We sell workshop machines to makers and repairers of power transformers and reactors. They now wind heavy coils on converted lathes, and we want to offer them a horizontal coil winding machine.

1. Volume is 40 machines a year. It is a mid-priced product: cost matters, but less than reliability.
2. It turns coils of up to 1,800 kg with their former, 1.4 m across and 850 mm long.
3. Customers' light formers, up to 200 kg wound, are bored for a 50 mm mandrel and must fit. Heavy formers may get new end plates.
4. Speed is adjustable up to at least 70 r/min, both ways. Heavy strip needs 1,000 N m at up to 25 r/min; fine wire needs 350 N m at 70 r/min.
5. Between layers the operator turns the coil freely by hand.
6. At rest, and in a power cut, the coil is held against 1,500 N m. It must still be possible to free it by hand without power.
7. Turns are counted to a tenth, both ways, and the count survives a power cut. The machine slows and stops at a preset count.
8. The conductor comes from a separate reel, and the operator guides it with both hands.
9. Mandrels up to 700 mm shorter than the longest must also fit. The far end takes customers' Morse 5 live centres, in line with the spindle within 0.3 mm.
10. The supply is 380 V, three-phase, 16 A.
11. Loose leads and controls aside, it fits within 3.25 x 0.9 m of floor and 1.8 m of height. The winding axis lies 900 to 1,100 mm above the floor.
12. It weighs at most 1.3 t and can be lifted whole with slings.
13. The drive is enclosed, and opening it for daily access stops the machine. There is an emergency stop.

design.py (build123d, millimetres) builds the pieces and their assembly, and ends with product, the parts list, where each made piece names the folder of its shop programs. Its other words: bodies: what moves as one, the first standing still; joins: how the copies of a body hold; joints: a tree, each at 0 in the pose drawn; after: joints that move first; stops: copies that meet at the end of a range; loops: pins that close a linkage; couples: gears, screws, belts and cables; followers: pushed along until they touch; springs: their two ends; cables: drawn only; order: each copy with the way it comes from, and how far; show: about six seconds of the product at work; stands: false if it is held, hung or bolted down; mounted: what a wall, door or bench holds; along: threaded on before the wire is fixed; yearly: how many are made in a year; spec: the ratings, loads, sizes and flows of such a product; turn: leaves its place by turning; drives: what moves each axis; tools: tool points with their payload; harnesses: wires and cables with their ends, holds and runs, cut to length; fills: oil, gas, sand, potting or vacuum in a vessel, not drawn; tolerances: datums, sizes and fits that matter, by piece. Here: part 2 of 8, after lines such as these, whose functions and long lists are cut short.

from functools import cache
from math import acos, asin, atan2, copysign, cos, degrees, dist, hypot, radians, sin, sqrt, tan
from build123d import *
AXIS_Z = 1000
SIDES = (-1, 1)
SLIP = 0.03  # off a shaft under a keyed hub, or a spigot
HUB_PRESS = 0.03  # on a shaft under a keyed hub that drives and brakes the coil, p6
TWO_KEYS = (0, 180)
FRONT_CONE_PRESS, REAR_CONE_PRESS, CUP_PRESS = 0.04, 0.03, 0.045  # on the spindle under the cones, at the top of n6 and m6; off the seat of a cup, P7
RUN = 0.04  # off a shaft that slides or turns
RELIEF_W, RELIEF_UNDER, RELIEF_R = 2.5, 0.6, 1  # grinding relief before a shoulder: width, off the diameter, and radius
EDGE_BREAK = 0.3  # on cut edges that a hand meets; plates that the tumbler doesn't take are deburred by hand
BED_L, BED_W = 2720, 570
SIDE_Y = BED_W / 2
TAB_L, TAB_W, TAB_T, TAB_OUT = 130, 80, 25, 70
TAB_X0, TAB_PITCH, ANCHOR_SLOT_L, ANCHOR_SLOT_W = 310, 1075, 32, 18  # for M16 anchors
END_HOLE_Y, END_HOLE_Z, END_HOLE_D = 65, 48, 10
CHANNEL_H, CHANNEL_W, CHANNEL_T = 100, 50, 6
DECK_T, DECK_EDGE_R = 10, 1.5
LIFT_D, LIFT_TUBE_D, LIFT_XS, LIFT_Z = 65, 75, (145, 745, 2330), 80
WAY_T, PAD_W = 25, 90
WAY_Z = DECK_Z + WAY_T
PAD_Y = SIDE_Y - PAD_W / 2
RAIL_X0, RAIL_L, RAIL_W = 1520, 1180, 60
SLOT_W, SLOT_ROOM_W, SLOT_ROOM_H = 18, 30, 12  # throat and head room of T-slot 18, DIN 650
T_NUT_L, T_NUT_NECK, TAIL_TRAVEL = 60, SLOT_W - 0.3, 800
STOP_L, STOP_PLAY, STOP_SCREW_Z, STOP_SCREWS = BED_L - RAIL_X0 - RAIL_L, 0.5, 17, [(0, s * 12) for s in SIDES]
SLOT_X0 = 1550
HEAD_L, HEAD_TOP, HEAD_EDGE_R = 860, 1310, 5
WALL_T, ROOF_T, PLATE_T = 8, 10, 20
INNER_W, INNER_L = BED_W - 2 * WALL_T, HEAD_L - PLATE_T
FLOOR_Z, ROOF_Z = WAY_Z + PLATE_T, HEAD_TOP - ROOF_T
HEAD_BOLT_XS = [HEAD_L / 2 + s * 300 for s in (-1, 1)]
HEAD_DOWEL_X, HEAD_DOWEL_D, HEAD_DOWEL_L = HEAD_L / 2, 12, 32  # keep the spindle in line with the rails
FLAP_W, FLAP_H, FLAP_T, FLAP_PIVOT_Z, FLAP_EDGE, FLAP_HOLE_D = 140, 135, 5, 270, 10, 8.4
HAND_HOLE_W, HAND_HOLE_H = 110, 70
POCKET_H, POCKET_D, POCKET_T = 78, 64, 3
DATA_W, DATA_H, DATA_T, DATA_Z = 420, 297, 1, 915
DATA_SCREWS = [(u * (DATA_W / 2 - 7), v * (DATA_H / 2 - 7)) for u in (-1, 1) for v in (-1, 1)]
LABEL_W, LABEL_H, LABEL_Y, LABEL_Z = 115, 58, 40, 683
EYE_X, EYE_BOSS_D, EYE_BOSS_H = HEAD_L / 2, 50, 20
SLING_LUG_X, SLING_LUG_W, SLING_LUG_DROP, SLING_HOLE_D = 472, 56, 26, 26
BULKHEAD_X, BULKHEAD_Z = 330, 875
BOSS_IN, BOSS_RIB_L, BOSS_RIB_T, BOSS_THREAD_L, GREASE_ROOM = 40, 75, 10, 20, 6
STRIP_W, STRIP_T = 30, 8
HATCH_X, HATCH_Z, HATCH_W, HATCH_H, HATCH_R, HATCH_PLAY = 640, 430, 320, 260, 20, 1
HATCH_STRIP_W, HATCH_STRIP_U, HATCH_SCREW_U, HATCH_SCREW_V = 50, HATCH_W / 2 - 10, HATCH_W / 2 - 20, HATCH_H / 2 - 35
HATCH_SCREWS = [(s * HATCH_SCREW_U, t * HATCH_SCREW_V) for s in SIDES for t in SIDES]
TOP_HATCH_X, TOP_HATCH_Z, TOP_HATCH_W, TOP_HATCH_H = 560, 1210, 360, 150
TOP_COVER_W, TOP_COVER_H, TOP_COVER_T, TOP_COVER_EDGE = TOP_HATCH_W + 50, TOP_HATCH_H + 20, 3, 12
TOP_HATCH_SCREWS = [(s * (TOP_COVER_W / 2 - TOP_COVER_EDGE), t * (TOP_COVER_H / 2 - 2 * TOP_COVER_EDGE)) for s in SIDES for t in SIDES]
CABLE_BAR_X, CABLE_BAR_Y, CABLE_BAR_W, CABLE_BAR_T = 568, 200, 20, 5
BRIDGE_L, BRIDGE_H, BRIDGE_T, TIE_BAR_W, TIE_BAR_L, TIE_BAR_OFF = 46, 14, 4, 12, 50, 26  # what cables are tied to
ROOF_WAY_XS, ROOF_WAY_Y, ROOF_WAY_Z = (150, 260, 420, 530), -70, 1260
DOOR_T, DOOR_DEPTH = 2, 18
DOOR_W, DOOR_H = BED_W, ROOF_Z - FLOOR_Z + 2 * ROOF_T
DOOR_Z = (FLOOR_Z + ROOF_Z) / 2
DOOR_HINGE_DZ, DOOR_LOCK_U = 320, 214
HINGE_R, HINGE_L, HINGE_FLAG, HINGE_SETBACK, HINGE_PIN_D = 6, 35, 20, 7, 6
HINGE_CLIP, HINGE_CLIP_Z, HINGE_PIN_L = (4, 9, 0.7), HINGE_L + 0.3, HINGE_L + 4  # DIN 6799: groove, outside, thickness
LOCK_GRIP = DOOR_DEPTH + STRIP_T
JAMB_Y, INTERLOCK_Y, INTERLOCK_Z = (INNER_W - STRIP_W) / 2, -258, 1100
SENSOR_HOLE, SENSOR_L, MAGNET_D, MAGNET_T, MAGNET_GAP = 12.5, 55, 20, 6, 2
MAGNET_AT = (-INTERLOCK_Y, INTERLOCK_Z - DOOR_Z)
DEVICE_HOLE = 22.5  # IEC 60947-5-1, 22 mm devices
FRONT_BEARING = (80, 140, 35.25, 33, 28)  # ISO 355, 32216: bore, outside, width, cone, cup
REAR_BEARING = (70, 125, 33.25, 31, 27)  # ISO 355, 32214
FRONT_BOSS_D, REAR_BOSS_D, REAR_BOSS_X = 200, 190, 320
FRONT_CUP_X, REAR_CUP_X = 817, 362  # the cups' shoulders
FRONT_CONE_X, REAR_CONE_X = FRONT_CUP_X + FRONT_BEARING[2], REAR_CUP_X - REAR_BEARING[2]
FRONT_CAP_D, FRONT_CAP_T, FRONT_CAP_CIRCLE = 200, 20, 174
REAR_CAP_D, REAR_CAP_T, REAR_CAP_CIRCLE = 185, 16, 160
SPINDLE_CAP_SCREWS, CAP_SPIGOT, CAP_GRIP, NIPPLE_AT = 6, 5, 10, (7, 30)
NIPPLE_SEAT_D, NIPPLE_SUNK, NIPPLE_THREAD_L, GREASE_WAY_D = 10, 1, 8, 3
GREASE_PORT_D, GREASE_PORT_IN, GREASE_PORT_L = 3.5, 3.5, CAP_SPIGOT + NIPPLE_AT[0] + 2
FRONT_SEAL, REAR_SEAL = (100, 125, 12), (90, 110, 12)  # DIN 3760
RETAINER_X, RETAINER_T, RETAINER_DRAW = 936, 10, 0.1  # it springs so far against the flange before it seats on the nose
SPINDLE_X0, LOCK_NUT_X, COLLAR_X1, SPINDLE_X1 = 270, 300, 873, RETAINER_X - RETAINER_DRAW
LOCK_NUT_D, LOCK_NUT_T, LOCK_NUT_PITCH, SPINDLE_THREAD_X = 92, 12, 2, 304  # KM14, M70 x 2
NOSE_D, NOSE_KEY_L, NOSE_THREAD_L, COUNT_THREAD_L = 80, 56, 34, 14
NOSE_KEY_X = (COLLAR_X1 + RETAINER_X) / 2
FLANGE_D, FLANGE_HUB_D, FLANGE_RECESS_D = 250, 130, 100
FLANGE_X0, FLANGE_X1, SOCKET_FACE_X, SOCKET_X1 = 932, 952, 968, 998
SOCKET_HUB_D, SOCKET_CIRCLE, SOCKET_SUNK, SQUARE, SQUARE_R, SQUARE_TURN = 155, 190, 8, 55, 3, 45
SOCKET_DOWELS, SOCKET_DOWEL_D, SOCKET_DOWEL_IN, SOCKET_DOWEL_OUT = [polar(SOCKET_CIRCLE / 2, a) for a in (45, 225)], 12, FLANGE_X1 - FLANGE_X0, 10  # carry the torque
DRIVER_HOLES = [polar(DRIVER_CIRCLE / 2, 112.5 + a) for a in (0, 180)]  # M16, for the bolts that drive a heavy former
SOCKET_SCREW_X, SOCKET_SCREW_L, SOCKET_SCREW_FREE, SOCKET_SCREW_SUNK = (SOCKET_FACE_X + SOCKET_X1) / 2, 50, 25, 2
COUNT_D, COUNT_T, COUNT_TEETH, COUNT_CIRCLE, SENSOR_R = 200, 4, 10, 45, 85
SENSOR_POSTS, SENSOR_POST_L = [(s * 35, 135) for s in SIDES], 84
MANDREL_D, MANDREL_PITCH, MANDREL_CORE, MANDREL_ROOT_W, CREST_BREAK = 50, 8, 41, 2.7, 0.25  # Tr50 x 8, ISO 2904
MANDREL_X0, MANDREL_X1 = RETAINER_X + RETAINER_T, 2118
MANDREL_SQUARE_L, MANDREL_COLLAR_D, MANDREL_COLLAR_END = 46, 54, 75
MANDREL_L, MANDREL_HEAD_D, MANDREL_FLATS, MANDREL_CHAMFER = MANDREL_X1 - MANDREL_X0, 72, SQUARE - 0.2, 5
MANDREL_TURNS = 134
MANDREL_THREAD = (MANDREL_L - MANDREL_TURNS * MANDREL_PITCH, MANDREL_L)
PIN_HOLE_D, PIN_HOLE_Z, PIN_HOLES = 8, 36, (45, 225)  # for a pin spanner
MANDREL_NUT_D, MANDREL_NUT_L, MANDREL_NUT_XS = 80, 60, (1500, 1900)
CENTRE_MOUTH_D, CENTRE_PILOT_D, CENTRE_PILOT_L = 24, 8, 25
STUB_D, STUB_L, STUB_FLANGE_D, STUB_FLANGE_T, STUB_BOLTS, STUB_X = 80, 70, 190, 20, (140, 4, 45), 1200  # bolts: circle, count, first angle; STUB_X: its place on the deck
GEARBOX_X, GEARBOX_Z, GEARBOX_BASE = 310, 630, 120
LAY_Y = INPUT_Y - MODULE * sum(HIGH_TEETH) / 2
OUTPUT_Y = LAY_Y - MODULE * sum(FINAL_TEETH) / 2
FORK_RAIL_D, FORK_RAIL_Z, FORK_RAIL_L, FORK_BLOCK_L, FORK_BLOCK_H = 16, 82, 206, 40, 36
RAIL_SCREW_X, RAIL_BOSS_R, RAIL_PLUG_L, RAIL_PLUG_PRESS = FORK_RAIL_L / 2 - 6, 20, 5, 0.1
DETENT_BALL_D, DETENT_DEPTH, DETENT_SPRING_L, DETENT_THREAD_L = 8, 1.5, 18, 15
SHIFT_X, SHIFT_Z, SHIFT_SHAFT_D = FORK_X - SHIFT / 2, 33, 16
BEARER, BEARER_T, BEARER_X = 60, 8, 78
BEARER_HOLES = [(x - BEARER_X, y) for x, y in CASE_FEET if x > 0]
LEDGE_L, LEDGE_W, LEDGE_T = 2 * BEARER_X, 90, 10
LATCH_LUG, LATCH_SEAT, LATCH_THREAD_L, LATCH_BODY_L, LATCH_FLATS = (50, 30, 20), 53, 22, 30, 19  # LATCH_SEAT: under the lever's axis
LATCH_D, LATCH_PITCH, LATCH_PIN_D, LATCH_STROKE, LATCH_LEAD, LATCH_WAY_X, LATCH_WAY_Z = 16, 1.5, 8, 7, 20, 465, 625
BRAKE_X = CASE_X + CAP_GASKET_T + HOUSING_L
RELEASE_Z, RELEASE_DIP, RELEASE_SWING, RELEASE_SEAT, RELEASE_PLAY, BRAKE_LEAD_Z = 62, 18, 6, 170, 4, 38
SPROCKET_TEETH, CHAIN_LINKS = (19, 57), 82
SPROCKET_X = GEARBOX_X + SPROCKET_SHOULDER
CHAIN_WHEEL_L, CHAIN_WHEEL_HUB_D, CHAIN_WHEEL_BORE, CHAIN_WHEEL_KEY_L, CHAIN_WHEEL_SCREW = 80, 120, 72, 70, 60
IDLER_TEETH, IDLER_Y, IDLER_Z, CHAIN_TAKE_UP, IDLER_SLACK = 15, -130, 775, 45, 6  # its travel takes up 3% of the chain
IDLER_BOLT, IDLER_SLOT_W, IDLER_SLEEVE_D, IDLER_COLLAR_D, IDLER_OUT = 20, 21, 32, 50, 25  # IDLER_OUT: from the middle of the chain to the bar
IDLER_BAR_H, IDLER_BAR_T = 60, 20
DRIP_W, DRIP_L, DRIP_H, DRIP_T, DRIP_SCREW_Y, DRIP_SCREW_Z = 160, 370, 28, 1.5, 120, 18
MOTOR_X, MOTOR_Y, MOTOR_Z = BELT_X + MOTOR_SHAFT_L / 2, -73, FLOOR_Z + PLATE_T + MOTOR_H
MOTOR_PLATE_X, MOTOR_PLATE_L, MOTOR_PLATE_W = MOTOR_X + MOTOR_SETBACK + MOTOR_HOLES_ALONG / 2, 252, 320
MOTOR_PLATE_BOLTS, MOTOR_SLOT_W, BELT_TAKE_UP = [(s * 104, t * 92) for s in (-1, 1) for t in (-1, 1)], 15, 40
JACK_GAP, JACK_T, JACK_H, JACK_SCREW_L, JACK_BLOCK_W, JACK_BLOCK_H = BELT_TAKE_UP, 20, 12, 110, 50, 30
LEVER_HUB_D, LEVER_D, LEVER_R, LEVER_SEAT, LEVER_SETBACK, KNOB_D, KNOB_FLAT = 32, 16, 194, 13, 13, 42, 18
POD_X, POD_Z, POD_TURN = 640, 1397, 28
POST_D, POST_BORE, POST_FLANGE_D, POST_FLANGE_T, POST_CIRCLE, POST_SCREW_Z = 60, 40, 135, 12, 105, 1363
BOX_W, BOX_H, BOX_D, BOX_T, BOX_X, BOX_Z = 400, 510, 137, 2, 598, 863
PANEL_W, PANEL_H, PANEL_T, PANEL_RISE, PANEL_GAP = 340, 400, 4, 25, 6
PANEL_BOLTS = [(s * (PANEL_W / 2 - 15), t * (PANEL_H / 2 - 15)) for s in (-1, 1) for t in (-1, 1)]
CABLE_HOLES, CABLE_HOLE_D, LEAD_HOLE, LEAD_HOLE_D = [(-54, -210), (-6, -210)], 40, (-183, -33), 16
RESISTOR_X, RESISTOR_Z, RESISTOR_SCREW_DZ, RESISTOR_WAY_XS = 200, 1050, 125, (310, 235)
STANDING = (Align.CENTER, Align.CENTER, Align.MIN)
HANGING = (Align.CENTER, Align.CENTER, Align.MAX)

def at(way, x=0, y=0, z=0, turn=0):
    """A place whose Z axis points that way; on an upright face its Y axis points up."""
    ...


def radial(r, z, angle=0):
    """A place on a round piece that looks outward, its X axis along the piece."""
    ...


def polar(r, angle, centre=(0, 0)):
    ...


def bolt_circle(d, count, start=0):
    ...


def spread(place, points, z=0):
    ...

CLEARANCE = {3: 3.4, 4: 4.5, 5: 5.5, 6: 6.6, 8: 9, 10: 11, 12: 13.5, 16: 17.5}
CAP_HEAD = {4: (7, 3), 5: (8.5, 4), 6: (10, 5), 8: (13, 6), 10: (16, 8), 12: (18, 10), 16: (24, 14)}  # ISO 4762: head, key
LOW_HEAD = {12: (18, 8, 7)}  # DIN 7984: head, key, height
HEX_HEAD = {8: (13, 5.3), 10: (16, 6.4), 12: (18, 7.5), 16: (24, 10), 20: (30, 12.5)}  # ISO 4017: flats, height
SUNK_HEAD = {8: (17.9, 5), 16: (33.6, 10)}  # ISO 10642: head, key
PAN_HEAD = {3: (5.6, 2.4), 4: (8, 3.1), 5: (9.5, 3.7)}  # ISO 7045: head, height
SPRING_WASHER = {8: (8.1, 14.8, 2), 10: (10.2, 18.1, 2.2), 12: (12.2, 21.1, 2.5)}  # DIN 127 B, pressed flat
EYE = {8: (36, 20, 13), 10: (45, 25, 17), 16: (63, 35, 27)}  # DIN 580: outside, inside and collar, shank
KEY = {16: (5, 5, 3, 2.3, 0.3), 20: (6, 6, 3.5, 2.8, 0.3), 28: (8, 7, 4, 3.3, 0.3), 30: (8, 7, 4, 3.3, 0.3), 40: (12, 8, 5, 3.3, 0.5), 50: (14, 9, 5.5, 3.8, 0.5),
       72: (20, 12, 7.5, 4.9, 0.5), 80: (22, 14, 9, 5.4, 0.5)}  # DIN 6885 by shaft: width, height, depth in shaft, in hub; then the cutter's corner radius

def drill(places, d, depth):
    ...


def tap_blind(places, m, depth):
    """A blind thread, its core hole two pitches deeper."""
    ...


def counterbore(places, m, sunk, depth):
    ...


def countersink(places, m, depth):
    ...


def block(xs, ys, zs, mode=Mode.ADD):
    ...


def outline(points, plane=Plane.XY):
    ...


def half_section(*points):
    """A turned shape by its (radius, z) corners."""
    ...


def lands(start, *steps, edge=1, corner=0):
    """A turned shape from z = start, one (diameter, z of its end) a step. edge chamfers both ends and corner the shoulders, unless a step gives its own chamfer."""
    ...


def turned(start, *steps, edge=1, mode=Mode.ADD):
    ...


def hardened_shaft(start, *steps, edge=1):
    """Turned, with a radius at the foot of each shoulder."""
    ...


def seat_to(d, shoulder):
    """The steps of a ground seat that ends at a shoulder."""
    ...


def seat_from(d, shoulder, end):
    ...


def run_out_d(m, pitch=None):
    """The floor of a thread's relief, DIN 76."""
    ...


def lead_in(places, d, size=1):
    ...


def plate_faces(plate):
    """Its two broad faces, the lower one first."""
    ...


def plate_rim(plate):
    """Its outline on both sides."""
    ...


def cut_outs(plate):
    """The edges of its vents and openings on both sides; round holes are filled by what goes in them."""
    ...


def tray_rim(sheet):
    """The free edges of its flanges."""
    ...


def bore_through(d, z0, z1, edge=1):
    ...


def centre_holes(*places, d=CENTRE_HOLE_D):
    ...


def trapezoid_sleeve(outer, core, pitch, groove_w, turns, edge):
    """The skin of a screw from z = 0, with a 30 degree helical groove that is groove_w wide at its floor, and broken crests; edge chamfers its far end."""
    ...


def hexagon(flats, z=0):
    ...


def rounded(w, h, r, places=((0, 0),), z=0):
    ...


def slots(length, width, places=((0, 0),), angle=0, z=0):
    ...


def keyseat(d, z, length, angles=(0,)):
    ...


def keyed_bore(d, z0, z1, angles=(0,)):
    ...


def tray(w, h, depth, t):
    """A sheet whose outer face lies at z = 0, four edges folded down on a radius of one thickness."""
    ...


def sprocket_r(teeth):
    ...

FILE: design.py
@cache
def chain_run():
    """The chain's pins about the spindle's axis, and the angle of a seated roller on the drive sprocket, the spindle's sprocket and the idler."""
    # Centre, teeth and sense of the wrap; the idler lies outside the loop
    wheels = [((OUTPUT_Y, GEARBOX_Z - AXIS_Z), SPROCKET_TEETH[0], 1), ((0, 0), SPROCKET_TEETH[1], 1), ((IDLER_Y, IDLER_Z - AXIS_Z), IDLER_TEETH, -1)]
    circles = [(centre, sense * sprocket_r(teeth)) for centre, teeth, sense in wheels]
    leaves, strands = [], []
    for (a, a_r), (b, b_r) in zip(circles, circles[1:] + circles[:1]):
        leaves.append(degrees(atan2(b[1] - a[1], b[0] - a[0]) - acos((a_r - b_r) / dist(a, b))))
        strands.append((polar(a_r, leaves[-1], a), polar(b_r, leaves[-1], b)))
    wraps = [teeth * (sense * (leaves[k] - leaves[k - 1]) % 360) / 360 for k, (_, teeth, sense) in enumerate(wheels)]
    links_a_mm = (CHAIN_LINKS - sum(wraps)) / sum(dist(*strand) for strand in strands)
    pins, seated, start = [], [], 0
    for k, ((centre, teeth, sense), (a, b)) in enumerate(zip(wheels, strands)):
        meets, step, free = leaves[k - 1] + 90 - 90 * sense, sense * 360 / teeth, dist(a, b) * links_a_mm
        seated.append(meets - start * step)
        for along in (link - start for link in range(CHAIN_LINKS) if 0 <= link - start < wraps[k] + free):
            share = (along - wraps[k]) / free
            pins.append(polar(sprocket_r(teeth), meets + along * step, centre) if share <= 0 else tuple(u + (v - u) * share for u, v in zip(a, b)))
        start += wraps[k] + free
    return pins, *seated


# Standard parts

@cache
def make_ring(bore, outside, width):
    with BuildPart() as ring:
        Cylinder(outside / 2, width, align=STANDING)
        Hole(bore / 2)
    return ring.part


@cache
def make_spring_washer(m):
    _, outside, t = SPRING_WASHER[m]
    with BuildPart() as washer:
        add(make_ring(*SPRING_WASHER[m]))
        block((0, outside), (-0.5, 0.5), (0, t), Mode.SUBTRACT)
    return washer.part


@cache
def make_seated_ring(bore, outside, width):
    """Lip seals, wipers, bushes and thrust bearings, whose outer edges clear the corner of their seat."""
    with BuildPart() as ring:
        revolve(lands(0, (outside, width), edge=0.5))
        Hole(bore / 2)
    return ring.part


@cache
def make_hex_bolt(m, length):
    flats, height = HEX_HEAD[m]
    with BuildPart() as bolt:
        extrude(hexagon(flats), height)
        revolve(lands(0, (flats * 1.2, height), edge=flats * 0.11), mode=Mode.INTERSECT)
        Cylinder(m / 2, length, align=HANGING)
    return bolt.part


@cache
def make_cap_screw(m, length):
    head, key = CAP_HEAD[m]
    with BuildPart() as screw:
        revolve(lands(-length, (m, 0), (head, m), edge=0.6))
        extrude(hexagon(key, m), -0.55 * m, mode=Mode.SUBTRACT)
    return screw.part


@cache
def make_low_cap_screw(m, length):
    head, key, height = LOW_HEAD[m]
    with BuildPart() as screw:
        revolve(lands(-length, (m, 0), (head, height), edge=0.6))
        extrude(hexagon(key, height), -0.4 * m, mode=Mode.SUBTRACT)
    return screw.part


@cache
def make_sunk_screw(m, length):
    head, key = SUNK_HEAD[m]
    with BuildPart() as screw:
        revolve(half_section((0, -length), (m / 2, -length), (m / 2, (m - head) / 2), (head / 2, 0), (0, 0)))
        extrude(hexagon(key), -0.4 * m, mode=Mode.SUBTRACT)
    return screw.part


@cache
def make_pan_screw(m, length):
    head, height = PAN_HEAD[m]
    with BuildPart() as screw:
        revolve(lands(-length, (m, 0), (head, height), edge=0))
        fillet(screw.edges().sort_by(Axis.Z)[-1], height / 2)
        for angle in (0, 90):
            extrude(slots(m, m / 5, angle=angle, z=height), -height / 2, mode=Mode.SUBTRACT)
    return screw.part


@cache
def make_set_screw(m, length, dog_d=0, dog_l=0):
    with BuildPart() as screw:
        revolve(lands(-length, *([(dog_d, dog_l - length)] if dog_d else []), (m, 0), edge=0.6))
        extrude(hexagon(m / 2), -0.4 * m, mode=Mode.SUBTRACT)
    return screw.part


@cache
def make_shoulder_screw():
    """DIN 923, M6."""
    shoulder = FLAP_T + 0.3
    with BuildPart() as screw:
        revolve(lands(-8, (6, 0), (8, shoulder), (13, shoulder + 3.1), edge=0.6))
        extrude(slots(16, 1.6, z=shoulder + 1.5), 2, mode=Mode.SUBTRACT)
    return screw.part


@cache
def make_nut(m, flats, height):
    with BuildPart() as nut:
        extrude(hexagon(flats), height)
        Hole(m / 2)
    return nut.part


def make_self_locking_nut():
    """ISO 7040, M12."""
    with BuildPart() as nut:
        extrude(hexagon(18), 10.8)
        with Locations((0, 0, 10.8)):
            Cone(8.45, 7.2, 3.6, align=STANDING)
        Hole(6)
    return nut.part


@cache
def make_pin(d, length):
    with BuildPart() as pin:
        revolve(lands(0, (d, length), edge=d / 10))
    return pin.part


def make_spring_pin(d, length):
    with BuildPart() as pin:
        add(make_pin(d, length))
        Hole(0.3 * d)
        block((0, d), (-0.3, 0.3), (0, length), Mode.SUBTRACT)
    return pin.part


@cache
def make_key(d, length):
    with BuildPart() as key:
        extrude(slots(length, KEY[d][0]), KEY[d][1])
        chamfer(key.edges().filter_by(Plane.XY), KEY[d][4] + 0.1)
    return key.part


def ball_track(bore, outside, width, play):
    """The inner ring's shoulders and groove."""
    r, middle = bore / 2 + 0.16 * (outside - bore) + play, width / 2
    return [(r, 0), (r, middle - 3), (r - 1.5, middle - 2), (r - 1.5, middle + 2), (r, middle + 3), (r, width)]


@cache
def make_inner_ring(bore, outside, width):
    with BuildPart() as ring:
        revolve(half_section((0, 0), *ball_track(bore, outside, width, 0), (0, width)))
        bore_through(bore, 0, width)
    return ring.part


@cache
def make_outer_ring(bore, outside, width):
    """With the balls and their cage."""
    with BuildPart() as ring:
        revolve(lands(0, (outside, width)))
        revolve(half_section((0, 0), *ball_track(bore, outside, width, RUN), (0, width)), mode=Mode.SUBTRACT)
    return ring.part


def race_r(bearing, z):
    """A taper roller bearing's outer raceway, z from the cup's back face."""
    return bearing[1] / 2 - 11 + z * tan(radians(15))


@cache
def make_bearing_cup(bearing):
    _, outside, _, _, cup_w = bearing
    with BuildPart() as cup:
        revolve(half_section((race_r(bearing, 0), 0), (outside / 2 - 1.5, 0), (outside / 2, 1.5), (outside / 2, cup_w), (race_r(bearing, cup_w), cup_w)))
    return cup.part


@cache
def make_bearing_cone(bearing):
    """With the rollers and their cage."""
    bore, _, width, cone_w, cup_w = bearing
    front, rib_r = width - cone_w, bore / 2 + 14
    with BuildPart() as cone:
        revolve(half_section((bore / 2, front), (race_r(bearing, front) - RUN, front), (race_r(bearing, cup_w) - RUN, cup_w),
                             (rib_r, cup_w + 3), (rib_r, width), (bore / 2, width)))
        bore_through(bore, front, width, 1.5)
    return cone.part


@cache
def make_spindle_nut():
    with BuildPart() as nut:
        revolve(lands(0, (LOCK_NUT_D, LOCK_NUT_T)))
        Hole(REAR_BEARING[0] / 2)
        with PolarLocations(LOCK_NUT_D / 2, 4):
            Box(7, 8, LOCK_NUT_T, align=STANDING, mode=Mode.SUBTRACT)
    return nut.part


@cache
def make_grease_nipple():
    with BuildPart() as nipple:
        revolve(lands(-5.5, (6, 0), (4.5, 7), (6.5, 10), edge=0.6))
        extrude(hexagon(7), 3)
    return nipple.part


@cache
def make_oil_plug(cap_d, cap_h):
    """Drain plug, sight glass or breather, M16 x 1.5."""
    with BuildPart() as plug:
        revolve(lands(-10, (16, 0), (cap_d, cap_h)))
        extrude(hexagon(22), 7)
    return plug.part


@cache
def make_rail_plug():
    """DIN 443; it keeps the oil from creeping out along the fork rail."""
    with BuildPart() as plug:
        revolve(lands(-RAIL_PLUG_L, (FORK_RAIL_D + RAIL_PLUG_PRESS, 0), edge=0.4))
        drill([(0, 0, 0)], FORK_RAIL_D - 2, RAIL_PLUG_L - 1)
    return plug.part


def make_eye_bolt(m):
    outside, inside, shank = EYE[m]
    with BuildPart() as eye:
        with Locations(at("-y", z=outside / 2 + 1)):
            Torus((outside + inside) / 4, (outside - inside) / 4)
        Cone(inside / 2, 0.75 * m, 0.75 * m, align=STANDING)
        Cylinder(m / 2, shank, align=HANGING)
    return eye.part


@cache
def make_ball_knob():
    with BuildPart() as knob:
        Sphere(KNOB_D / 2)
        split(bisect_by=Plane.XY.offset(-KNOB_FLAT))
        drill([at("-z", z=-KNOB_FLAT)], 12, 21)
    return knob.part


@cache
def make_insert():
    with BuildPart() as insert:
        Cylinder(2, 4, align=HANGING)
        Hole(1.5)
    return insert.part


def make_detent_ball():
    with BuildPart() as ball:
        Sphere(DETENT_BALL_D / 2)
    return ball.part


def make_shift_seal():
    with BuildPart() as ring:
        Torus(7, 1)
    return ring.part


# Bed

def make_front_channel():
    length = BED_L - 2 * DECK_T
    with BuildPart() as channel:
        block((0, length), (0, CHANNEL_W), (0, CHANNEL_H))
        block((0, length), (CHANNEL_T, CHANNEL_W), (CHANNEL_T, CHANNEL_H - CHANNEL_T), Mode.SUBTRACT)
        drill([at("-y", x - DECK_T, 0, LIFT_Z - TAB_T) for x in LIFT_XS], LIFT_D, CHANNEL_T)  # for lifting bars
    return channel.part


def make_rear_channel():
    with BuildPart() as channel:
        add(make_front_channel())
        mirror(about=Plane.XZ, mode=Mode.REPLACE)
    return channel.part


@cache
def make_bed_rib():
    # Its ends reach into the channels
    with BuildPart() as rib:
        with BuildSketch():
            Rectangle(BED_W - 2 * CHANNEL_W, CHANNEL_H)
            Rectangle(BED_W - 2 * CHANNEL_T, CHANNEL_H - 2 * CHANNEL_T - 1)
        extrude(amount=DECK_T)
    return rib.part


def make_lifting_tube():
    # Guides a lifting bar from web to web
    return make_ring(LIFT_D, LIFT_TUBE_D, BED_W - 2 * CHANNEL_T)


def bed_end_blank():
    with BuildPart() as plate:
        Box(BED_W, CHANNEL_H, DECK_T, align=STANDING)
        drill([(END_HOLE_Y, END_HOLE_Z - TAB_T - CHANNEL_H / 2, DECK_T)], END_HOLE_D, DECK_T)
    return plate.part


@cache
def make_bed_end():
    with BuildPart() as plate:
        add(bed_end_blank())
        chamfer(plate_rim(plate), EDGE_BREAK)
    return plate.part


def deck_blank():
    half = SIDE_Y - RAIL_W
    with BuildPart() as deck:
        block((0, BED_L), (-half, half), (0, DECK_T))
    return deck.part


def make_deck():
    with BuildPart() as deck:
        add(deck_blank())
        chamfer(plate_faces(deck)[1].edges(), EDGE_BREAK)
        drill(spread(Pos(STUB_X, 0), bolt_circle(*STUB_BOLTS), DECK_T), 10, DECK_T)  # M10, for keeping the tail stub
    return deck.part


@cache
def make_deck_edge():
    """Flat bar on a channel, under the rail; its rolled edge leaves a seam along the deck."""
    with BuildPart() as edge:
        block((0, BED_L), (-RAIL_W / 2, RAIL_W / 2), (0, DECK_T))
        fillet(edge.edges().filter_by(Axis.X), DECK_EDGE_R)
        drill(spread(Pos(BED_L - STOP_L / 2, 0), STOP_SCREWS, DECK_T), 6, DECK_T)  # M6 for the slot stop
    return edge.part


@cache
def make_anchor_tab():
    with BuildPart() as tab:
        extrude(rounded(TAB_W, TAB_L, 3, [(0, TAB_OUT - TAB_L / 2)]), TAB_T)
        extrude(slots(ANCHOR_SLOT_L, ANCHOR_SLOT_W, [(0, TAB_OUT / 2)], 90), TAB_T, mode=Mode.SUBTRACT)
    return tab.part


@cache
def make_headstock_pad():
    with BuildPart() as pad:
        block((0, HEAD_L), (-PAD_W / 2, PAD_W / 2), (0, WAY_T))
        drill([(x, 0, WAY_T) for x in HEAD_BOLT_XS], 16, WAY_T)  # M16
        drill([(HEAD_DOWEL_X, 0, WAY_T)], HEAD_DOWEL_D, WAY_T)
    return pad.part


@cache
def make_guide_rail():
    """The deck's edge bar is the T-slot's floor; the nuts go in at the rail's outer end."""
    start = SLOT_X0 - RAIL_X0
    with BuildPart() as rail:
        block((0, RAIL_L), (-RAIL_W / 2, RAIL_W / 2), (0, WAY_T))
        extrude(slots(2 * RAIL_L, SLOT_W, [(start + RAIL_L, 0)]), WAY_T, mode=Mode.SUBTRACT)
        extrude(slots(2 * RAIL_L, SLOT_ROOM_W, [(start + RAIL_L - SLOT_ROOM_W / 2, 0)]), SLOT_ROOM_H, mode=Mode.SUBTRACT)
    return rail.part


@cache
def make_slot_stop():
    """Ends the rail, and closes its T-slot behind the nuts."""
    with BuildPart() as stop:
        Box(STOP_L, RAIL_W, WAY_T - STOP_PLAY, align=STANDING)
        counterbore(spread(Pos(), STOP_SCREWS, WAY_T), 6, WAY_T - STOP_SCREW_Z, WAY_T)
    return stop.part


@cache
def make_t_nut():
    # Its shoulders lie at z = 0
    with BuildPart() as nut:
        Box(T_NUT_L, SLOT_ROOM_W - 2, SLOT_ROOM_H - 1, align=HANGING)
        extrude(slots(T_NUT_L, T_NUT_NECK), WAY_T - SLOT_ROOM_H - 2)
        Hole(8)
    return nut.part


# Headstock shell

def side_wall(outer_z):
    """x as in the machine, y the height above the floor; its outer edges at roof and spindle wall are rounded after welding."""
    with BuildPart() as plate:
        block((0, HEAD_L), (WAY_Z, HEAD_TOP), (0, WALL_T))
        outer = plate.edges().filter_by_position(Axis.Z, outer_z - 1, outer_z + 1)
        fillet([outer.sort_by(axis)[-1] for axis in (Axis.X, Axis.Y)], HEAD_EDGE_R)
    add(plate.part)
    hand_holes = [(x, FLOOR_Z + HAND_HOLE_H / 2 + 2) for x in HEAD_BOLT_XS]
    extrude(rounded(HAND_HOLE_W, HAND_HOLE_H, 10, hand_holes), WALL_T, mode=Mode.SUBTRACT)
    drill([(x, FLAP_PIVOT_Z, WALL_T) for x in HEAD_BOLT_XS], 6, WALL_T)


def make_front_wall():
    with BuildPart() as wall:
        side_wall(WALL_T)
        drill(spread(Pos(HEAD_L / 2, DATA_Z, WALL_T), DATA_SCREWS), 4, WALL_T)
    return wall.part


def rear_wall_blank():
    # Two service hatches, and holes for the electrical box, its cables, the resistor, the gear lever and its latch's lead
    with BuildPart() as wall:
        side_wall(0)
        extrude(rounded(HATCH_W, HATCH_H, HATCH_R, [(HATCH_X, HATCH_Z)]), WALL_T, mode=Mode.SUBTRACT)
        extrude(rounded(TOP_HATCH_W, TOP_HATCH_H, HATCH_R, [(TOP_HATCH_X, TOP_HATCH_Z)]), WALL_T, mode=Mode.SUBTRACT)
        drill(spread(Pos(TOP_HATCH_X, TOP_HATCH_Z, WALL_T), TOP_HATCH_SCREWS), 6, WALL_T)
        drill(spread(Pos(BOX_X, BOX_Z + PANEL_RISE, WALL_T), PANEL_BOLTS), 8, WALL_T)
        drill(spread(Pos(BOX_X, BOX_Z, WALL_T), CABLE_HOLES), CABLE_HOLE_D, WALL_T)
        drill(spread(Pos(BOX_X, BOX_Z, WALL_T), [LEAD_HOLE]), LEAD_HOLE_D, WALL_T)
        drill([(RESISTOR_X, RESISTOR_Z + s * RESISTOR_SCREW_DZ, WALL_T) for s in (-1, 1)], 5, WALL_T)
        drill([(GEARBOX_X + SHIFT_X, GEARBOX_Z + SHIFT_Z, WALL_T)], LEVER_HUB_D + 4, WALL_T)
        drill([(GEARBOX_X + SHIFT_X, GEARBOX_Z + SHIFT_Z - LATCH_SEAT - LATCH_LEAD, WALL_T)], LEAD_HOLE_D, WALL_T)
    return wall.part


def make_rear_wall():
    with BuildPart() as wall:
        add(rear_wall_blank())
        free = [plate_faces(wall)[0].outer_wire().edges().sort_by(axis)[0] for axis in (Axis.X, Axis.Y)]  # at the door and along the foot
        chamfer([*free, *cut_outs(wall)], EDGE_BREAK)
    return wall.part


def release_notch():
    """Where the brake's lever swings in the hatch cover; open at the top, so that the cover comes off past the lever."""
    out, dip, room = SIDE_Y - LAY_Y, radians(RELEASE_DIP), LEVER_D / 2 + RELEASE_PLAY
    swing = out / cos(dip) * tan(radians(RELEASE_SWING))
    x, z = GEARBOX_X + BRAKE_X + RELEASE_Z + swing / 2, GEARBOX_Z - out * tan(dip) - room / cos(dip)
    return rounded(round(swing + 2 * room), 2 * round(HATCH_Z + HATCH_H / 2 - z), LEVER_D / 2, [(round(HATCH_X - x), HATCH_H / 2)])


def hatch_cover_blank():
    # Before brake and chain; it lies flush so that the flap swings over it, and lets air in to the motor's fan
    vent_l, vent_pitch = 100, 20
    vents = [(s * (vent_l + vent_pitch) / 2, k * vent_pitch) for s in SIDES for k in range(-4, 5)]
    with BuildPart() as cover:
        extrude(rounded(HATCH_W - 2 * HATCH_PLAY, HATCH_H - 2 * HATCH_PLAY, HATCH_R - HATCH_PLAY), -WALL_T)
        extrude(slots(vent_l, WALL_T, vents), -WALL_T, mode=Mode.SUBTRACT)
        extrude(release_notch(), -WALL_T, mode=Mode.SUBTRACT)
        countersink(HATCH_SCREWS, 8, WALL_T)
    return cover.part


def make_hatch_cover():
    with BuildPart() as cover:
        add(hatch_cover_blank())
        chamfer([*plate_rim(cover), *cut_outs(cover)], EDGE_BREAK)
    return cover.part


def top_hatch_cover_blank():
    # Above the electrical box, before the spindle's sprocket and the cables under the roof
    with BuildPart() as cover:
        extrude(rounded(TOP_COVER_W, TOP_COVER_H, TOP_COVER_EDGE), TOP_COVER_T)
        drill(spread(Pos(), TOP_HATCH_SCREWS, TOP_COVER_T), CLEARANCE[6], TOP_COVER_T)
    return cover.part


def make_top_hatch_cover():
    with BuildPart() as cover:
        add(top_hatch_cover_blank())
        chamfer(plate_rim(cover), EDGE_BREAK)
    return cover.part


@cache
def make_hatch_strip():
    # The hatch cover's seat, M8
    with BuildPart() as strip:
        Box(HATCH_STRIP_W, HATCH_H, STRIP_T, align=HANGING)
        drill([(HATCH_SCREW_U - HATCH_STRIP_U, s * HATCH_SCREW_V) for s in SIDES], 8, STRIP_T)
    return strip.part


def spindle_wall_blank():
    with BuildPart() as wall:
        block((-INNER_W / 2, INNER_W / 2), (WAY_Z - AXIS_Z, HEAD_TOP - AXIS_Z), (0, PLATE_T))
        Hole(FRONT_BOSS_D / 2 + 0.1)
    return wall.part


def make_spindle_wall():
    with BuildPart() as wall:
        add(spindle_wall_blank())
        chamfer(plate_faces(wall)[1].edges().filter_by(Axis.X), EDGE_BREAK)
    return wall.part


def make_bulkhead():
    # Carries the rear bearing
    with BuildPart() as wall:
        block((-INNER_W / 2, INNER_W / 2), (BULKHEAD_Z - AXIS_Z, ROOF_Z - AXIS_Z), (0, PLATE_T))
        Hole(REAR_BOSS_D / 2 + 0.1)
        drill(spread(Pos(), SENSOR_POSTS, PLATE_T), 8, PLATE_T)
        drill([(ROOF_WAY_Y, ROOF_WAY_Z - AXIS_Z, PLATE_T)], CABLE_HOLE_D, PLATE_T)
    return wall.part


def headstock_floor_blank():
    with BuildPart() as floor:
        block((0, INNER_L), (-INNER_W / 2, INNER_W / 2), (0, PLATE_T))
        drill([(x, s * PAD_Y, PLATE_T) for x in HEAD_BOLT_XS for s in (-1, 1)], CLEARANCE[16], PLATE_T)
        drill([(HEAD_DOWEL_X, s * PAD_Y, PLATE_T) for s in SIDES], HEAD_DOWEL_D, PLATE_T)
        drill(spread(Pos(MOTOR_PLATE_X, MOTOR_Y, PLATE_T), MOTOR_PLATE_BOLTS), 12, PLATE_T)
    return floor.part


def make_headstock_floor():
    with BuildPart() as floor:
        add(headstock_floor_blank())
        chamfer(floor.edges().filter_by(Axis.Y).group_by(Axis.X)[0], EDGE_BREAK)  # the door's sill
    return floor.part


def make_roof():
    with BuildPart() as roof:
        block((0, INNER_L), (-INNER_W / 2, INNER_W / 2), (0, ROOF_T))
        drill([(EYE_X, 0, ROOF_T)], CLEARANCE[16], ROOF_T)
        drill([(POD_X, 0, ROOF_T)], POST_BORE, ROOF_T)
        drill(spread(Pos(POD_X, 0, ROOF_T), bolt_circle(POST_CIRCLE, 4, 45)), 8, ROOF_T)
    return roof.part


def make_eye_boss():
    # M16, under the roof
    return make_ring(16, EYE_BOSS_D, EYE_BOSS_H)


def make_sling_lug():
    # Under the roof; the spindle's sprocket hangs from it on a strap while the spindle goes in or out
    with BuildPart() as lug:
        extrude(slots(2 * SLING_LUG_DROP + SLING_LUG_W, SLING_LUG_W, angle=90), ROOF_T / 2, both=True)
        split(bisect_by=Plane.XZ, keep=Keep.BOTTOM)
        drill([(0, SLING_LUG_DROP, ROOF_T / 2)], SLING_HOLE_D, ROOF_T)
    return lug.part


def bearing_boss(d, length, bearing, seat_depth, circle):
    """Its outer face lies at z = 0; a close bore at the inner end keeps the grease in."""
    turned(-length, (d, 0))
    drill([(0, 0, 0)], bearing[1] - CUP_PRESS, seat_depth)
    lead_in([(0, 0, 0)], bearing[1] - CUP_PRESS, 1.5)
    drill([(0, 0, 0)], bearing[1] - 16, seat_depth + GREASE_ROOM)
    Hole(bearing[0] / 2 + 2)
    tap_blind(bolt_circle(circle, SPINDLE_CAP_SCREWS), 10, BOSS_THREAD_L)


def make_front_boss():
    with BuildPart() as boss:
        bearing_boss(FRONT_BOSS_D, PLATE_T + BOSS_IN, FRONT_BEARING, HEAD_L - FRONT_CUP_X, FRONT_CAP_CIRCLE)
    return boss.part


def make_rear_boss():
    with BuildPart() as boss:
        bearing_boss(REAR_BOSS_D, BULKHEAD_X + PLATE_T + BOSS_IN - REAR_BOSS_X, REAR_BEARING, REAR_CUP_X - REAR_BOSS_X, REAR_CAP_CIRCLE)
    return boss.part


@cache
def make_boss_rib():
    toe = 8
    with BuildPart() as rib:
        extrude(outline([(0, 0), (BOSS_RIB_L, 0), (BOSS_RIB_L, toe), (toe, BOSS_IN - 5), (0, BOSS_IN - 5)]), BOSS_RIB_T)
    return rib.part


def drip_screws():
    return [at("+x", BEARER_T, s * DRIP_SCREW_Y, DRIP_SCREW_Z - BEARER) for s in SIDES]


@cache
def make_gearbox_bearer():
    # Angle with its heel on the Y axis; the M6 holes carry the drip tray
    with BuildPart() as angle:
        block((0, BEARER), (-INNER_W / 2, INNER_W / 2), (-BEARER_T, 0))
        block((0, BEARER_T), (-INNER_W / 2, INNER_W / 2), (-BEARER, 0))
        drill(BEARER_HOLES, CLEARANCE[12], BEARER_T)
        drill(drip_screws(), 6, BEARER_T)
    return angle.part


@cache
def make_gearbox_ledge():
    # Along the walls, level with the bearers: the gearbox slides on them from the door to its place
    with BuildPart() as ledge:
        Box(LEDGE_L, LEDGE_W, LEDGE_T, align=HANGING)
    return ledge.part


def make_idler_bar():
    # From wall to wall
    with BuildPart() as bar:
        Box(INNER_W, IDLER_BAR_H, IDLER_BAR_T, align=STANDING)
        extrude(slots(CHAIN_TAKE_UP + IDLER_SLACK + IDLER_SLOT_W, IDLER_SLOT_W, [(IDLER_Y + (CHAIN_TAKE_UP - IDLER_SLACK) / 2, 0)]), IDLER_BAR_T, mode=Mode.SUBTRACT)
    return bar.part


def make_hinge_jamb():
    with BuildPart() as strip:
        Box(STRIP_W, ROOF_Z - FLOOR_Z, STRIP_T, align=STANDING)
    return strip.part


def make_lock_jamb():
    # Carries the door's interlock
    with BuildPart() as strip:
        add(make_hinge_jamb())
        drill([(JAMB_Y + INTERLOCK_Y, INTERLOCK_Z - DOOR_Z, STRIP_T)], SENSOR_HOLE, STRIP_T)
    return strip.part


@cache
def make_bolt_pocket():
    # Shuts a hand hole off from the drive
    with BuildPart() as pocket:
        tray(HAND_HOLE_W + 2 * POCKET_T, 2 * POCKET_H, POCKET_D, POCKET_T)
        split(bisect_by=Plane.XZ, keep=Keep.BOTTOM)
    return pocket.part


def make_cable_bar():
    # The cables in the headstock are tied to it
    with BuildPart() as bar:
        Box(CABLE_BAR_W, CABLE_BAR_T, ROOF_Z - FLOOR_Z, align=STANDING)
    return bar.part


@cache
def make_tie_bridge():
    # A cable tie passes under it
    with BuildPart() as bridge:
        with BuildSketch():
            RectangleRounded(BRIDGE_L, 2 * BRIDGE_H, 4)
            RectangleRounded(BRIDGE_L - 24, BRIDGE_H, 2, mode=Mode.SUBTRACT)
            split(bisect_by=Plane.XZ, keep=Keep.BOTTOM)
        extrude(amount=BRIDGE_T / 2, both=True)
    return bridge.part


@cache
def make_tie_bar():
    # At both ends of the post
    with BuildPart() as bar:
        extrude(rounded(TIE_BAR_W, 2 * TIE_BAR_L, 3), BRIDGE_T / 2, both=True)
        split(bisect_by=Plane.XZ, keep=Keep.BOTTOM)
    return bar.part


def make_door_head():
    with BuildPart() as strip:
        Box(INNER_W - 2 * STRIP_W, STRIP_W, STRIP_T, align=STANDING)
    return strip.part


@cache
def make_jack_block():
    # M12
    with BuildPart() as jack:
        block((-JACK_BLOCK_W / 2, JACK_BLOCK_W / 2), (0, JACK_BLOCK_H), (0, JACK_T))
        drill([(0, JACK_H, JACK_T)], 12, JACK_T)
    return jack.part

def drive_door_blank():
    # Air for the motor comes in below and leaves above
    vent_l, vent_w, vent_pitch, field_v = 120, 6, 16, 400
    vents = [(u * (vent_l + 20), s * field_v + k * vent_pitch) for u in (-1, 0, 1) for s in (-1, 1) for k in range(-4, 5)]
    with BuildPart() as door:
        tray(DOOR_W, DOOR_H, DOOR_DEPTH, DOOR_T)
        extrude(slots(vent_l, vent_w, vents), -DOOR_T, mode=Mode.SUBTRACT)
        drill([(DOOR_LOCK_U, 0)], DEVICE_HOLE, DOOR_T)
        drill([MAGNET_AT], CLEARANCE[4], DOOR_T)
    return door.part


def make_drive_door():
    with BuildPart() as door:
        add(drive_door_blank())
        chamfer([*cut_outs(door), *tray_rim(door)], EDGE_BREAK)
    return door.part


def hinge_half(side, z):
    with Locations((0, 0, z)):
        Cylinder(HINGE_R - 0.5, HINGE_L, align=STANDING)
    block((0, side * HINGE_FLAG), (-HINGE_R, -HINGE_R + 3), (z, z + HINGE_L))


@cache
def make_hinge_pin_leaf(hand):
    # Weld-on hinge; a clip on the pin, above the eye, keeps the door from being lifted off
    pin_d, (groove_d, _, clip_t) = HINGE_PIN_D - 2 * RUN, HINGE_CLIP
    with BuildPart() as leaf:
        hinge_half(hand, -HINGE_L)
        revolve(lands(-1, (pin_d, HINGE_CLIP_Z), (groove_d, HINGE_CLIP_Z + clip_t + RUN), (pin_d, HINGE_PIN_L), edge=0.5))
    return leaf.part


@cache
def make_hinge_eye_leaf(hand):
    with BuildPart() as leaf:
        hinge_half(-hand, 0)
        drill([at("-z")], HINGE_PIN_D, HINGE_L)
    return leaf.part


@cache
def make_hinge_clip():
    groove_d, outside, t = HINGE_CLIP
    with BuildPart() as clip:
        add(make_ring(*HINGE_CLIP))
        block((0, outside), (-0.4 * groove_d, 0.4 * groove_d), (0, t), Mode.SUBTRACT)
    return clip.part


@cache
def make_lock_housing():
    # Quarter-turn cam lock
    with BuildPart() as housing:
        revolve(lands(-18, (22, 0), (28, 4)))
        Hole(7)
    return housing.part


@cache
def make_lock_insert():
    with BuildPart() as insert:
        revolve(lands(-LOCK_GRIP, (18, -18.1), (14 - RUN, 4.1), (18, 6), edge=0.5))
        block((-4, 4), (-4, 4), (-LOCK_GRIP - 3, 12))
        drill([at("-z", z=-LOCK_GRIP - 3)], 5, 12)
    return insert.part


@cache
def make_lock_cam():
    with BuildPart() as cam:
        extrude(rounded(55, 19, 6, [(17.5, 0)], -LOCK_GRIP), -4)
        top = cam.faces().sort_by(Axis.Z)[-1]
        chamfer(top.edges(), 5, 2.5, reference=top)  # ramps that draw the door in
        block((-4, 4), (-4, 4), (-LOCK_GRIP - 3, -LOCK_GRIP), Mode.SUBTRACT)
        Hole(CLEARANCE[5] / 2)
    return cam.part


@cache
def make_flap():
    with BuildPart() as flap:
        extrude(rounded(FLAP_W, FLAP_H, 3, [(0, FLAP_EDGE - FLAP_H / 2)]), FLAP_T)
        Hole(FLAP_HOLE_D / 2)
    return flap.part


def data_plate_blank():
    with BuildPart() as plate:
        extrude(rounded(DATA_W, DATA_H, 3), DATA_T)
        drill(spread(Pos(), DATA_SCREWS, DATA_T), CLEARANCE[4], DATA_T)
    return plate.part


def make_data_plate():
    with BuildPart() as plate:
        add(data_plate_blank())
        chamfer(plate_faces(plate)[1].outer_wire().edges(), EDGE_BREAK)
    return plate.part


def make_warning_plate():
    with BuildPart() as plate:
        extrude(rounded(LABEL_W, LABEL_H, 2), DATA_T)
    return plate.part


# Spindle and mandrel

def make_spindle():
    # z is the machine's x
    with BuildPart() as spindle:
        hardened_shaft(SPINDLE_X0, (REAR_BEARING[0], SPINDLE_THREAD_X, 1.5), (run_out_d(REAR_BEARING[0], LOCK_NUT_PITCH), SPINDLE_THREAD_X + 5),
                       *seat_to(REAR_BEARING[0] + REAR_CONE_PRESS, REAR_CUP_X + RELIEF_W), *seat_to(CHAIN_WHEEL_BORE - SLIP, SPROCKET_X + CHAIN_WHEEL_L),
                       (FRONT_BEARING[0] - 2, FRONT_CUP_X), *seat_to(FRONT_BEARING[0] + FRONT_CONE_PRESS, FRONT_CONE_X), (FRONT_SEAL[0], COLLAR_X1, 1),
                       *seat_from(NOSE_D + HUB_PRESS, COLLAR_X1, SPINDLE_X1), edge=1.5)
        keyseat(CHAIN_WHEEL_BORE, SPROCKET_X + CHAIN_WHEEL_L / 2, CHAIN_WHEEL_KEY_L, TWO_KEYS)
        keyseat(NOSE_D, NOSE_KEY_X, NOSE_KEY_L, TWO_KEYS)
        tap_blind([(0, 0, SPINDLE_X1)], 16, NOSE_THREAD_L)
        tap_blind(spread(at("-z", z=SPINDLE_X0), bolt_circle(COUNT_CIRCLE, 3, 180)), 6, COUNT_THREAD_L)
    return spindle.part


def grease_way(place, depth):
    """Spot face and M6 thread for a nipple, and the passage behind it."""
    drill([place], NIPPLE_SEAT_D, NIPPLE_SUNK)
    tap_blind([place], 6, NIPPLE_SUNK + NIPPLE_THREAD_L)
    drill([place], GREASE_WAY_D, depth)


def spindle_cap(d, t, bearing, seal, circle):
    """Its spigot lies under z = 0; grease goes in at the rim and out behind the seal."""
    turned(-CAP_SPIGOT, (bearing[1] - RUN, 0), (d, t))
    drill([(0, 0, t)], seal[1], t)
    Hole(seal[0] / 2 + 3)
    counterbore(spread(Pos(), bolt_circle(circle, SPINDLE_CAP_SCREWS), t), 10, t - CAP_GRIP, t)
    port_r = bearing[1] / 2 - GREASE_PORT_IN
    grease_way(radial(d / 2, *NIPPLE_AT), d / 2 - port_r)
    drill([at("-z", *polar(port_r, NIPPLE_AT[1]), -CAP_SPIGOT)], GREASE_PORT_D, GREASE_PORT_L)


def make_front_cap():
    with BuildPart() as cap:
        spindle_cap(FRONT_CAP_D, FRONT_CAP_T, FRONT_BEARING, FRONT_SEAL, FRONT_CAP_CIRCLE)
        drill([(0, 0, FRONT_CAP_T)], FLANGE_HUB_D + 3, FRONT_CAP_T - FRONT_SEAL[2])
        lead_in([(0, 0, FRONT_SEAL[2])], FRONT_SEAL[1])
    return cap.part


def make_rear_cap():
    with BuildPart() as cap:
        spindle_cap(REAR_CAP_D, REAR_CAP_T, REAR_BEARING, REAR_SEAL, REAR_CAP_CIRCLE)
        lead_in([(0, 0, REAR_CAP_T)], REAR_SEAL[1])
    return cap.part


def make_seal_sleeve():
    # Between the rear cone and its nuts
    length = REAR_CONE_X - LOCK_NUT_X
    with BuildPart() as sleeve:
        turned(0, (REAR_SEAL[0], length), edge=2)
        bore_through(REAR_BEARING[0] + 0.1, 0, length, 0.5)
    return sleeve.part


def make_drive_flange():
    length = FLANGE_X1 - COLLAR_X1
    with BuildPart() as flange:
        turned(0, (FLANGE_HUB_D, FLANGE_X0 - COLLAR_X1), (FLANGE_D, length), edge=0.5)
        fillet(flange.edges().filter_by(GeomType.CIRCLE).filter_by(lambda e: abs(e.radius - FLANGE_HUB_D / 2) < 0.01).sort_by(Axis.Z)[-1], 5)
        drill([(0, 0, length)], FLANGE_RECESS_D, FLANGE_X1 - RETAINER_X)
        lead_in([(0, 0, length)], FLANGE_RECESS_D)
        keyed_bore(NOSE_D, 0, RETAINER_X - COLLAR_X1, TWO_KEYS)
        drill(spread(Pos(), bolt_circle(SOCKET_CIRCLE, 4), length), 12, FLANGE_X1 - FLANGE_X0)
        drill(spread(Pos(), SOCKET_DOWELS, length), SOCKET_DOWEL_D, SOCKET_DOWEL_IN)
    return flange.part


def make_flange_retainer():
    # Holds the flange on the nose and takes the mandrel's thrust
    with BuildPart() as disc:
        revolve(lands(0, (FLANGE_RECESS_D - 2, RETAINER_T)))
        countersink([(0, 0, RETAINER_T)], 16, RETAINER_T)
    return disc.part


def make_socket_plate():
    """Its square drives the mandrel. Rim and face are the seat of a heavy former, whose head plate is recessed 250 H8 x 14, and bored 182 to pass hub and clamp screw."""
    spigot, face, length = FLANGE_X1 - MANDREL_X0 - 1, SOCKET_FACE_X - FLANGE_X1, SOCKET_X1 - FLANGE_X1
    with BuildPart() as plate:
        revolve(lands(-spigot, (FLANGE_RECESS_D - 2 * RUN, 0, 1), (FLANGE_D, face), (SOCKET_HUB_D, length), edge=0))
        rims = plate.edges().filter_by(GeomType.CIRCLE).group_by(Axis.Z)
        chamfer([rims[-1][0], rims[-2].sort_by(SortBy.RADIUS)[-1]], 3)
        chamfer(plate.edges().filter_by(GeomType.CIRCLE).group_by(SortBy.RADIUS)[-1].sort_by(Axis.Z)[0], EDGE_BREAK)
        with BuildSketch(Plane.XY.offset(-spigot)):
            RectangleRounded(SQUARE, SQUARE, SQUARE_R, rotation=SQUARE_TURN)
        extrude(amount=spigot + length, mode=Mode.SUBTRACT)
        chamfer(plate.faces().sort_by(Axis.Z)[-1].inner_wires().edges(), EDGE_BREAK)
        screws = spread(Pos(), bolt_circle(SOCKET_CIRCLE, 4), face)
        counterbore(screws, 12, SOCKET_SUNK, face)
        lead_in(screws, CAP_HEAD[12][0] + 2, EDGE_BREAK)
        drill([at("-z", *p) for p in SOCKET_DOWELS], SOCKET_DOWEL_D, SOCKET_DOWEL_OUT + 1)
        drill(spread(Pos(), DRIVER_HOLES, face), 16, face)
        clamp = radial(SOCKET_HUB_D / 2, SOCKET_SCREW_X - FLANGE_X1, SQUARE_TURN + 90)
        drill([clamp], 12, SOCKET_HUB_D / 2)
        counterbore([clamp], 12, SOCKET_SCREW_SUNK, SOCKET_SCREW_FREE)
    return plate.part


def mandrel_blank():
    """As turned, before the thread and the square are cut; the collar tapers into the thread without a neck."""
    r = MANDREL_D / 2
    with BuildPart() as blank:
        revolve(lands(0, (MANDREL_HEAD_D, MANDREL_SQUARE_L, 3), (MANDREL_COLLAR_D, MANDREL_COLLAR_END), edge=0))
        revolve(half_section((0, MANDREL_COLLAR_END), (MANDREL_COLLAR_D / 2, MANDREL_COLLAR_END), (r, MANDREL_THREAD[0]), (r, MANDREL_L - MANDREL_CHAMFER),
                             (r - MANDREL_CHAMFER, MANDREL_L), (0, MANDREL_L)))
        centre_holes(at("+z", z=MANDREL_L), d=CENTRE_MOUTH_D)
        drill([(0, 0, MANDREL_L)], CENTRE_PILOT_D, CENTRE_PILOT_L)
        centre_holes(at("-z"))
    return blank.part


def make_mandrel():
    # The thread runs out over its first turn
    with BuildPart() as mandrel:
        add(mandrel_blank())
        with PolarLocations(MANDREL_FLATS / 2, 4):
            Box(SQUARE, SQUARE, MANDREL_SQUARE_L, align=(Align.MIN, Align.CENTER, Align.MIN), mode=Mode.SUBTRACT)
        revolve(half_section(*[(r, z) for r, z in zip((MANDREL_CORE / 3, SQUARE, SQUARE, MANDREL_CORE / 3), sorted(2 * MANDREL_THREAD))]), mode=Mode.SUBTRACT)
        add(Pos(0, 0, MANDREL_THREAD[0]) * trapezoid_sleeve(MANDREL_D, MANDREL_CORE, MANDREL_PITCH, MANDREL_ROOT_W, MANDREL_TURNS, MANDREL_CHAMFER), clean=False)
    return mandrel.part


@cache
def make_mandrel_nut():
    """Tr50 x 8; the two clamp the coil's former between them."""
    r, nose = MANDREL_NUT_D / 2, 12
    with BuildPart() as nut:
        revolve(half_section((MANDREL_D / 2, 0), (r - 7, 0), (r, nose), (r, MANDREL_NUT_L - 2), (r - 2, MANDREL_NUT_L), (MANDREL_D / 2, MANDREL_NUT_L)))
        drill([radial(r, PIN_HOLE_Z, a) for a in PIN_HOLES], PIN_HOLE_D, PIN_HOLE_D)
    return nut.part


def make_tail_stub():
    """Runs on the live centre under a heavy former, whose solid tail plate is recessed 190 H8 x 5 for its flange; kept on the deck."""
    with BuildPart() as stub:
        turned(0, (STUB_FLANGE_D, STUB_FLANGE_T), (STUB_D, STUB_L))
        centre_holes(at("+z", z=STUB_L), d=CENTRE_MOUTH_D)
        drill([(0, 0, STUB_L)], CENTRE_PILOT_D, CENTRE_PILOT_L)
        drill(spread(Pos(), bolt_circle(*STUB_BOLTS), STUB_FLANGE_T), CLEARANCE[10], STUB_FLANGE_T)
    return stub.part


def make_count_disc():
    step, root_r = 360 / COUNT_TEETH, 2 * SENSOR_R - COUNT_D / 2
    with BuildPart() as disc:
        with BuildSketch():
            Circle(COUNT_D / 2)
            with PolarLocations(0, COUNT_TEETH):
                Polygon(*[polar(r, s * step / 4) for r, s in ((root_r, -1), (COUNT_D, -1), (COUNT_D, 1), (root_r, 1))], align=None, mode=Mode.SUBTRACT)
        extrude(amount=COUNT_T)
        drill(spread(Pos(), bolt_circle(COUNT_CIRCLE, 3), COUNT_T), CLEARANCE[6], COUNT_T)
    return disc.part
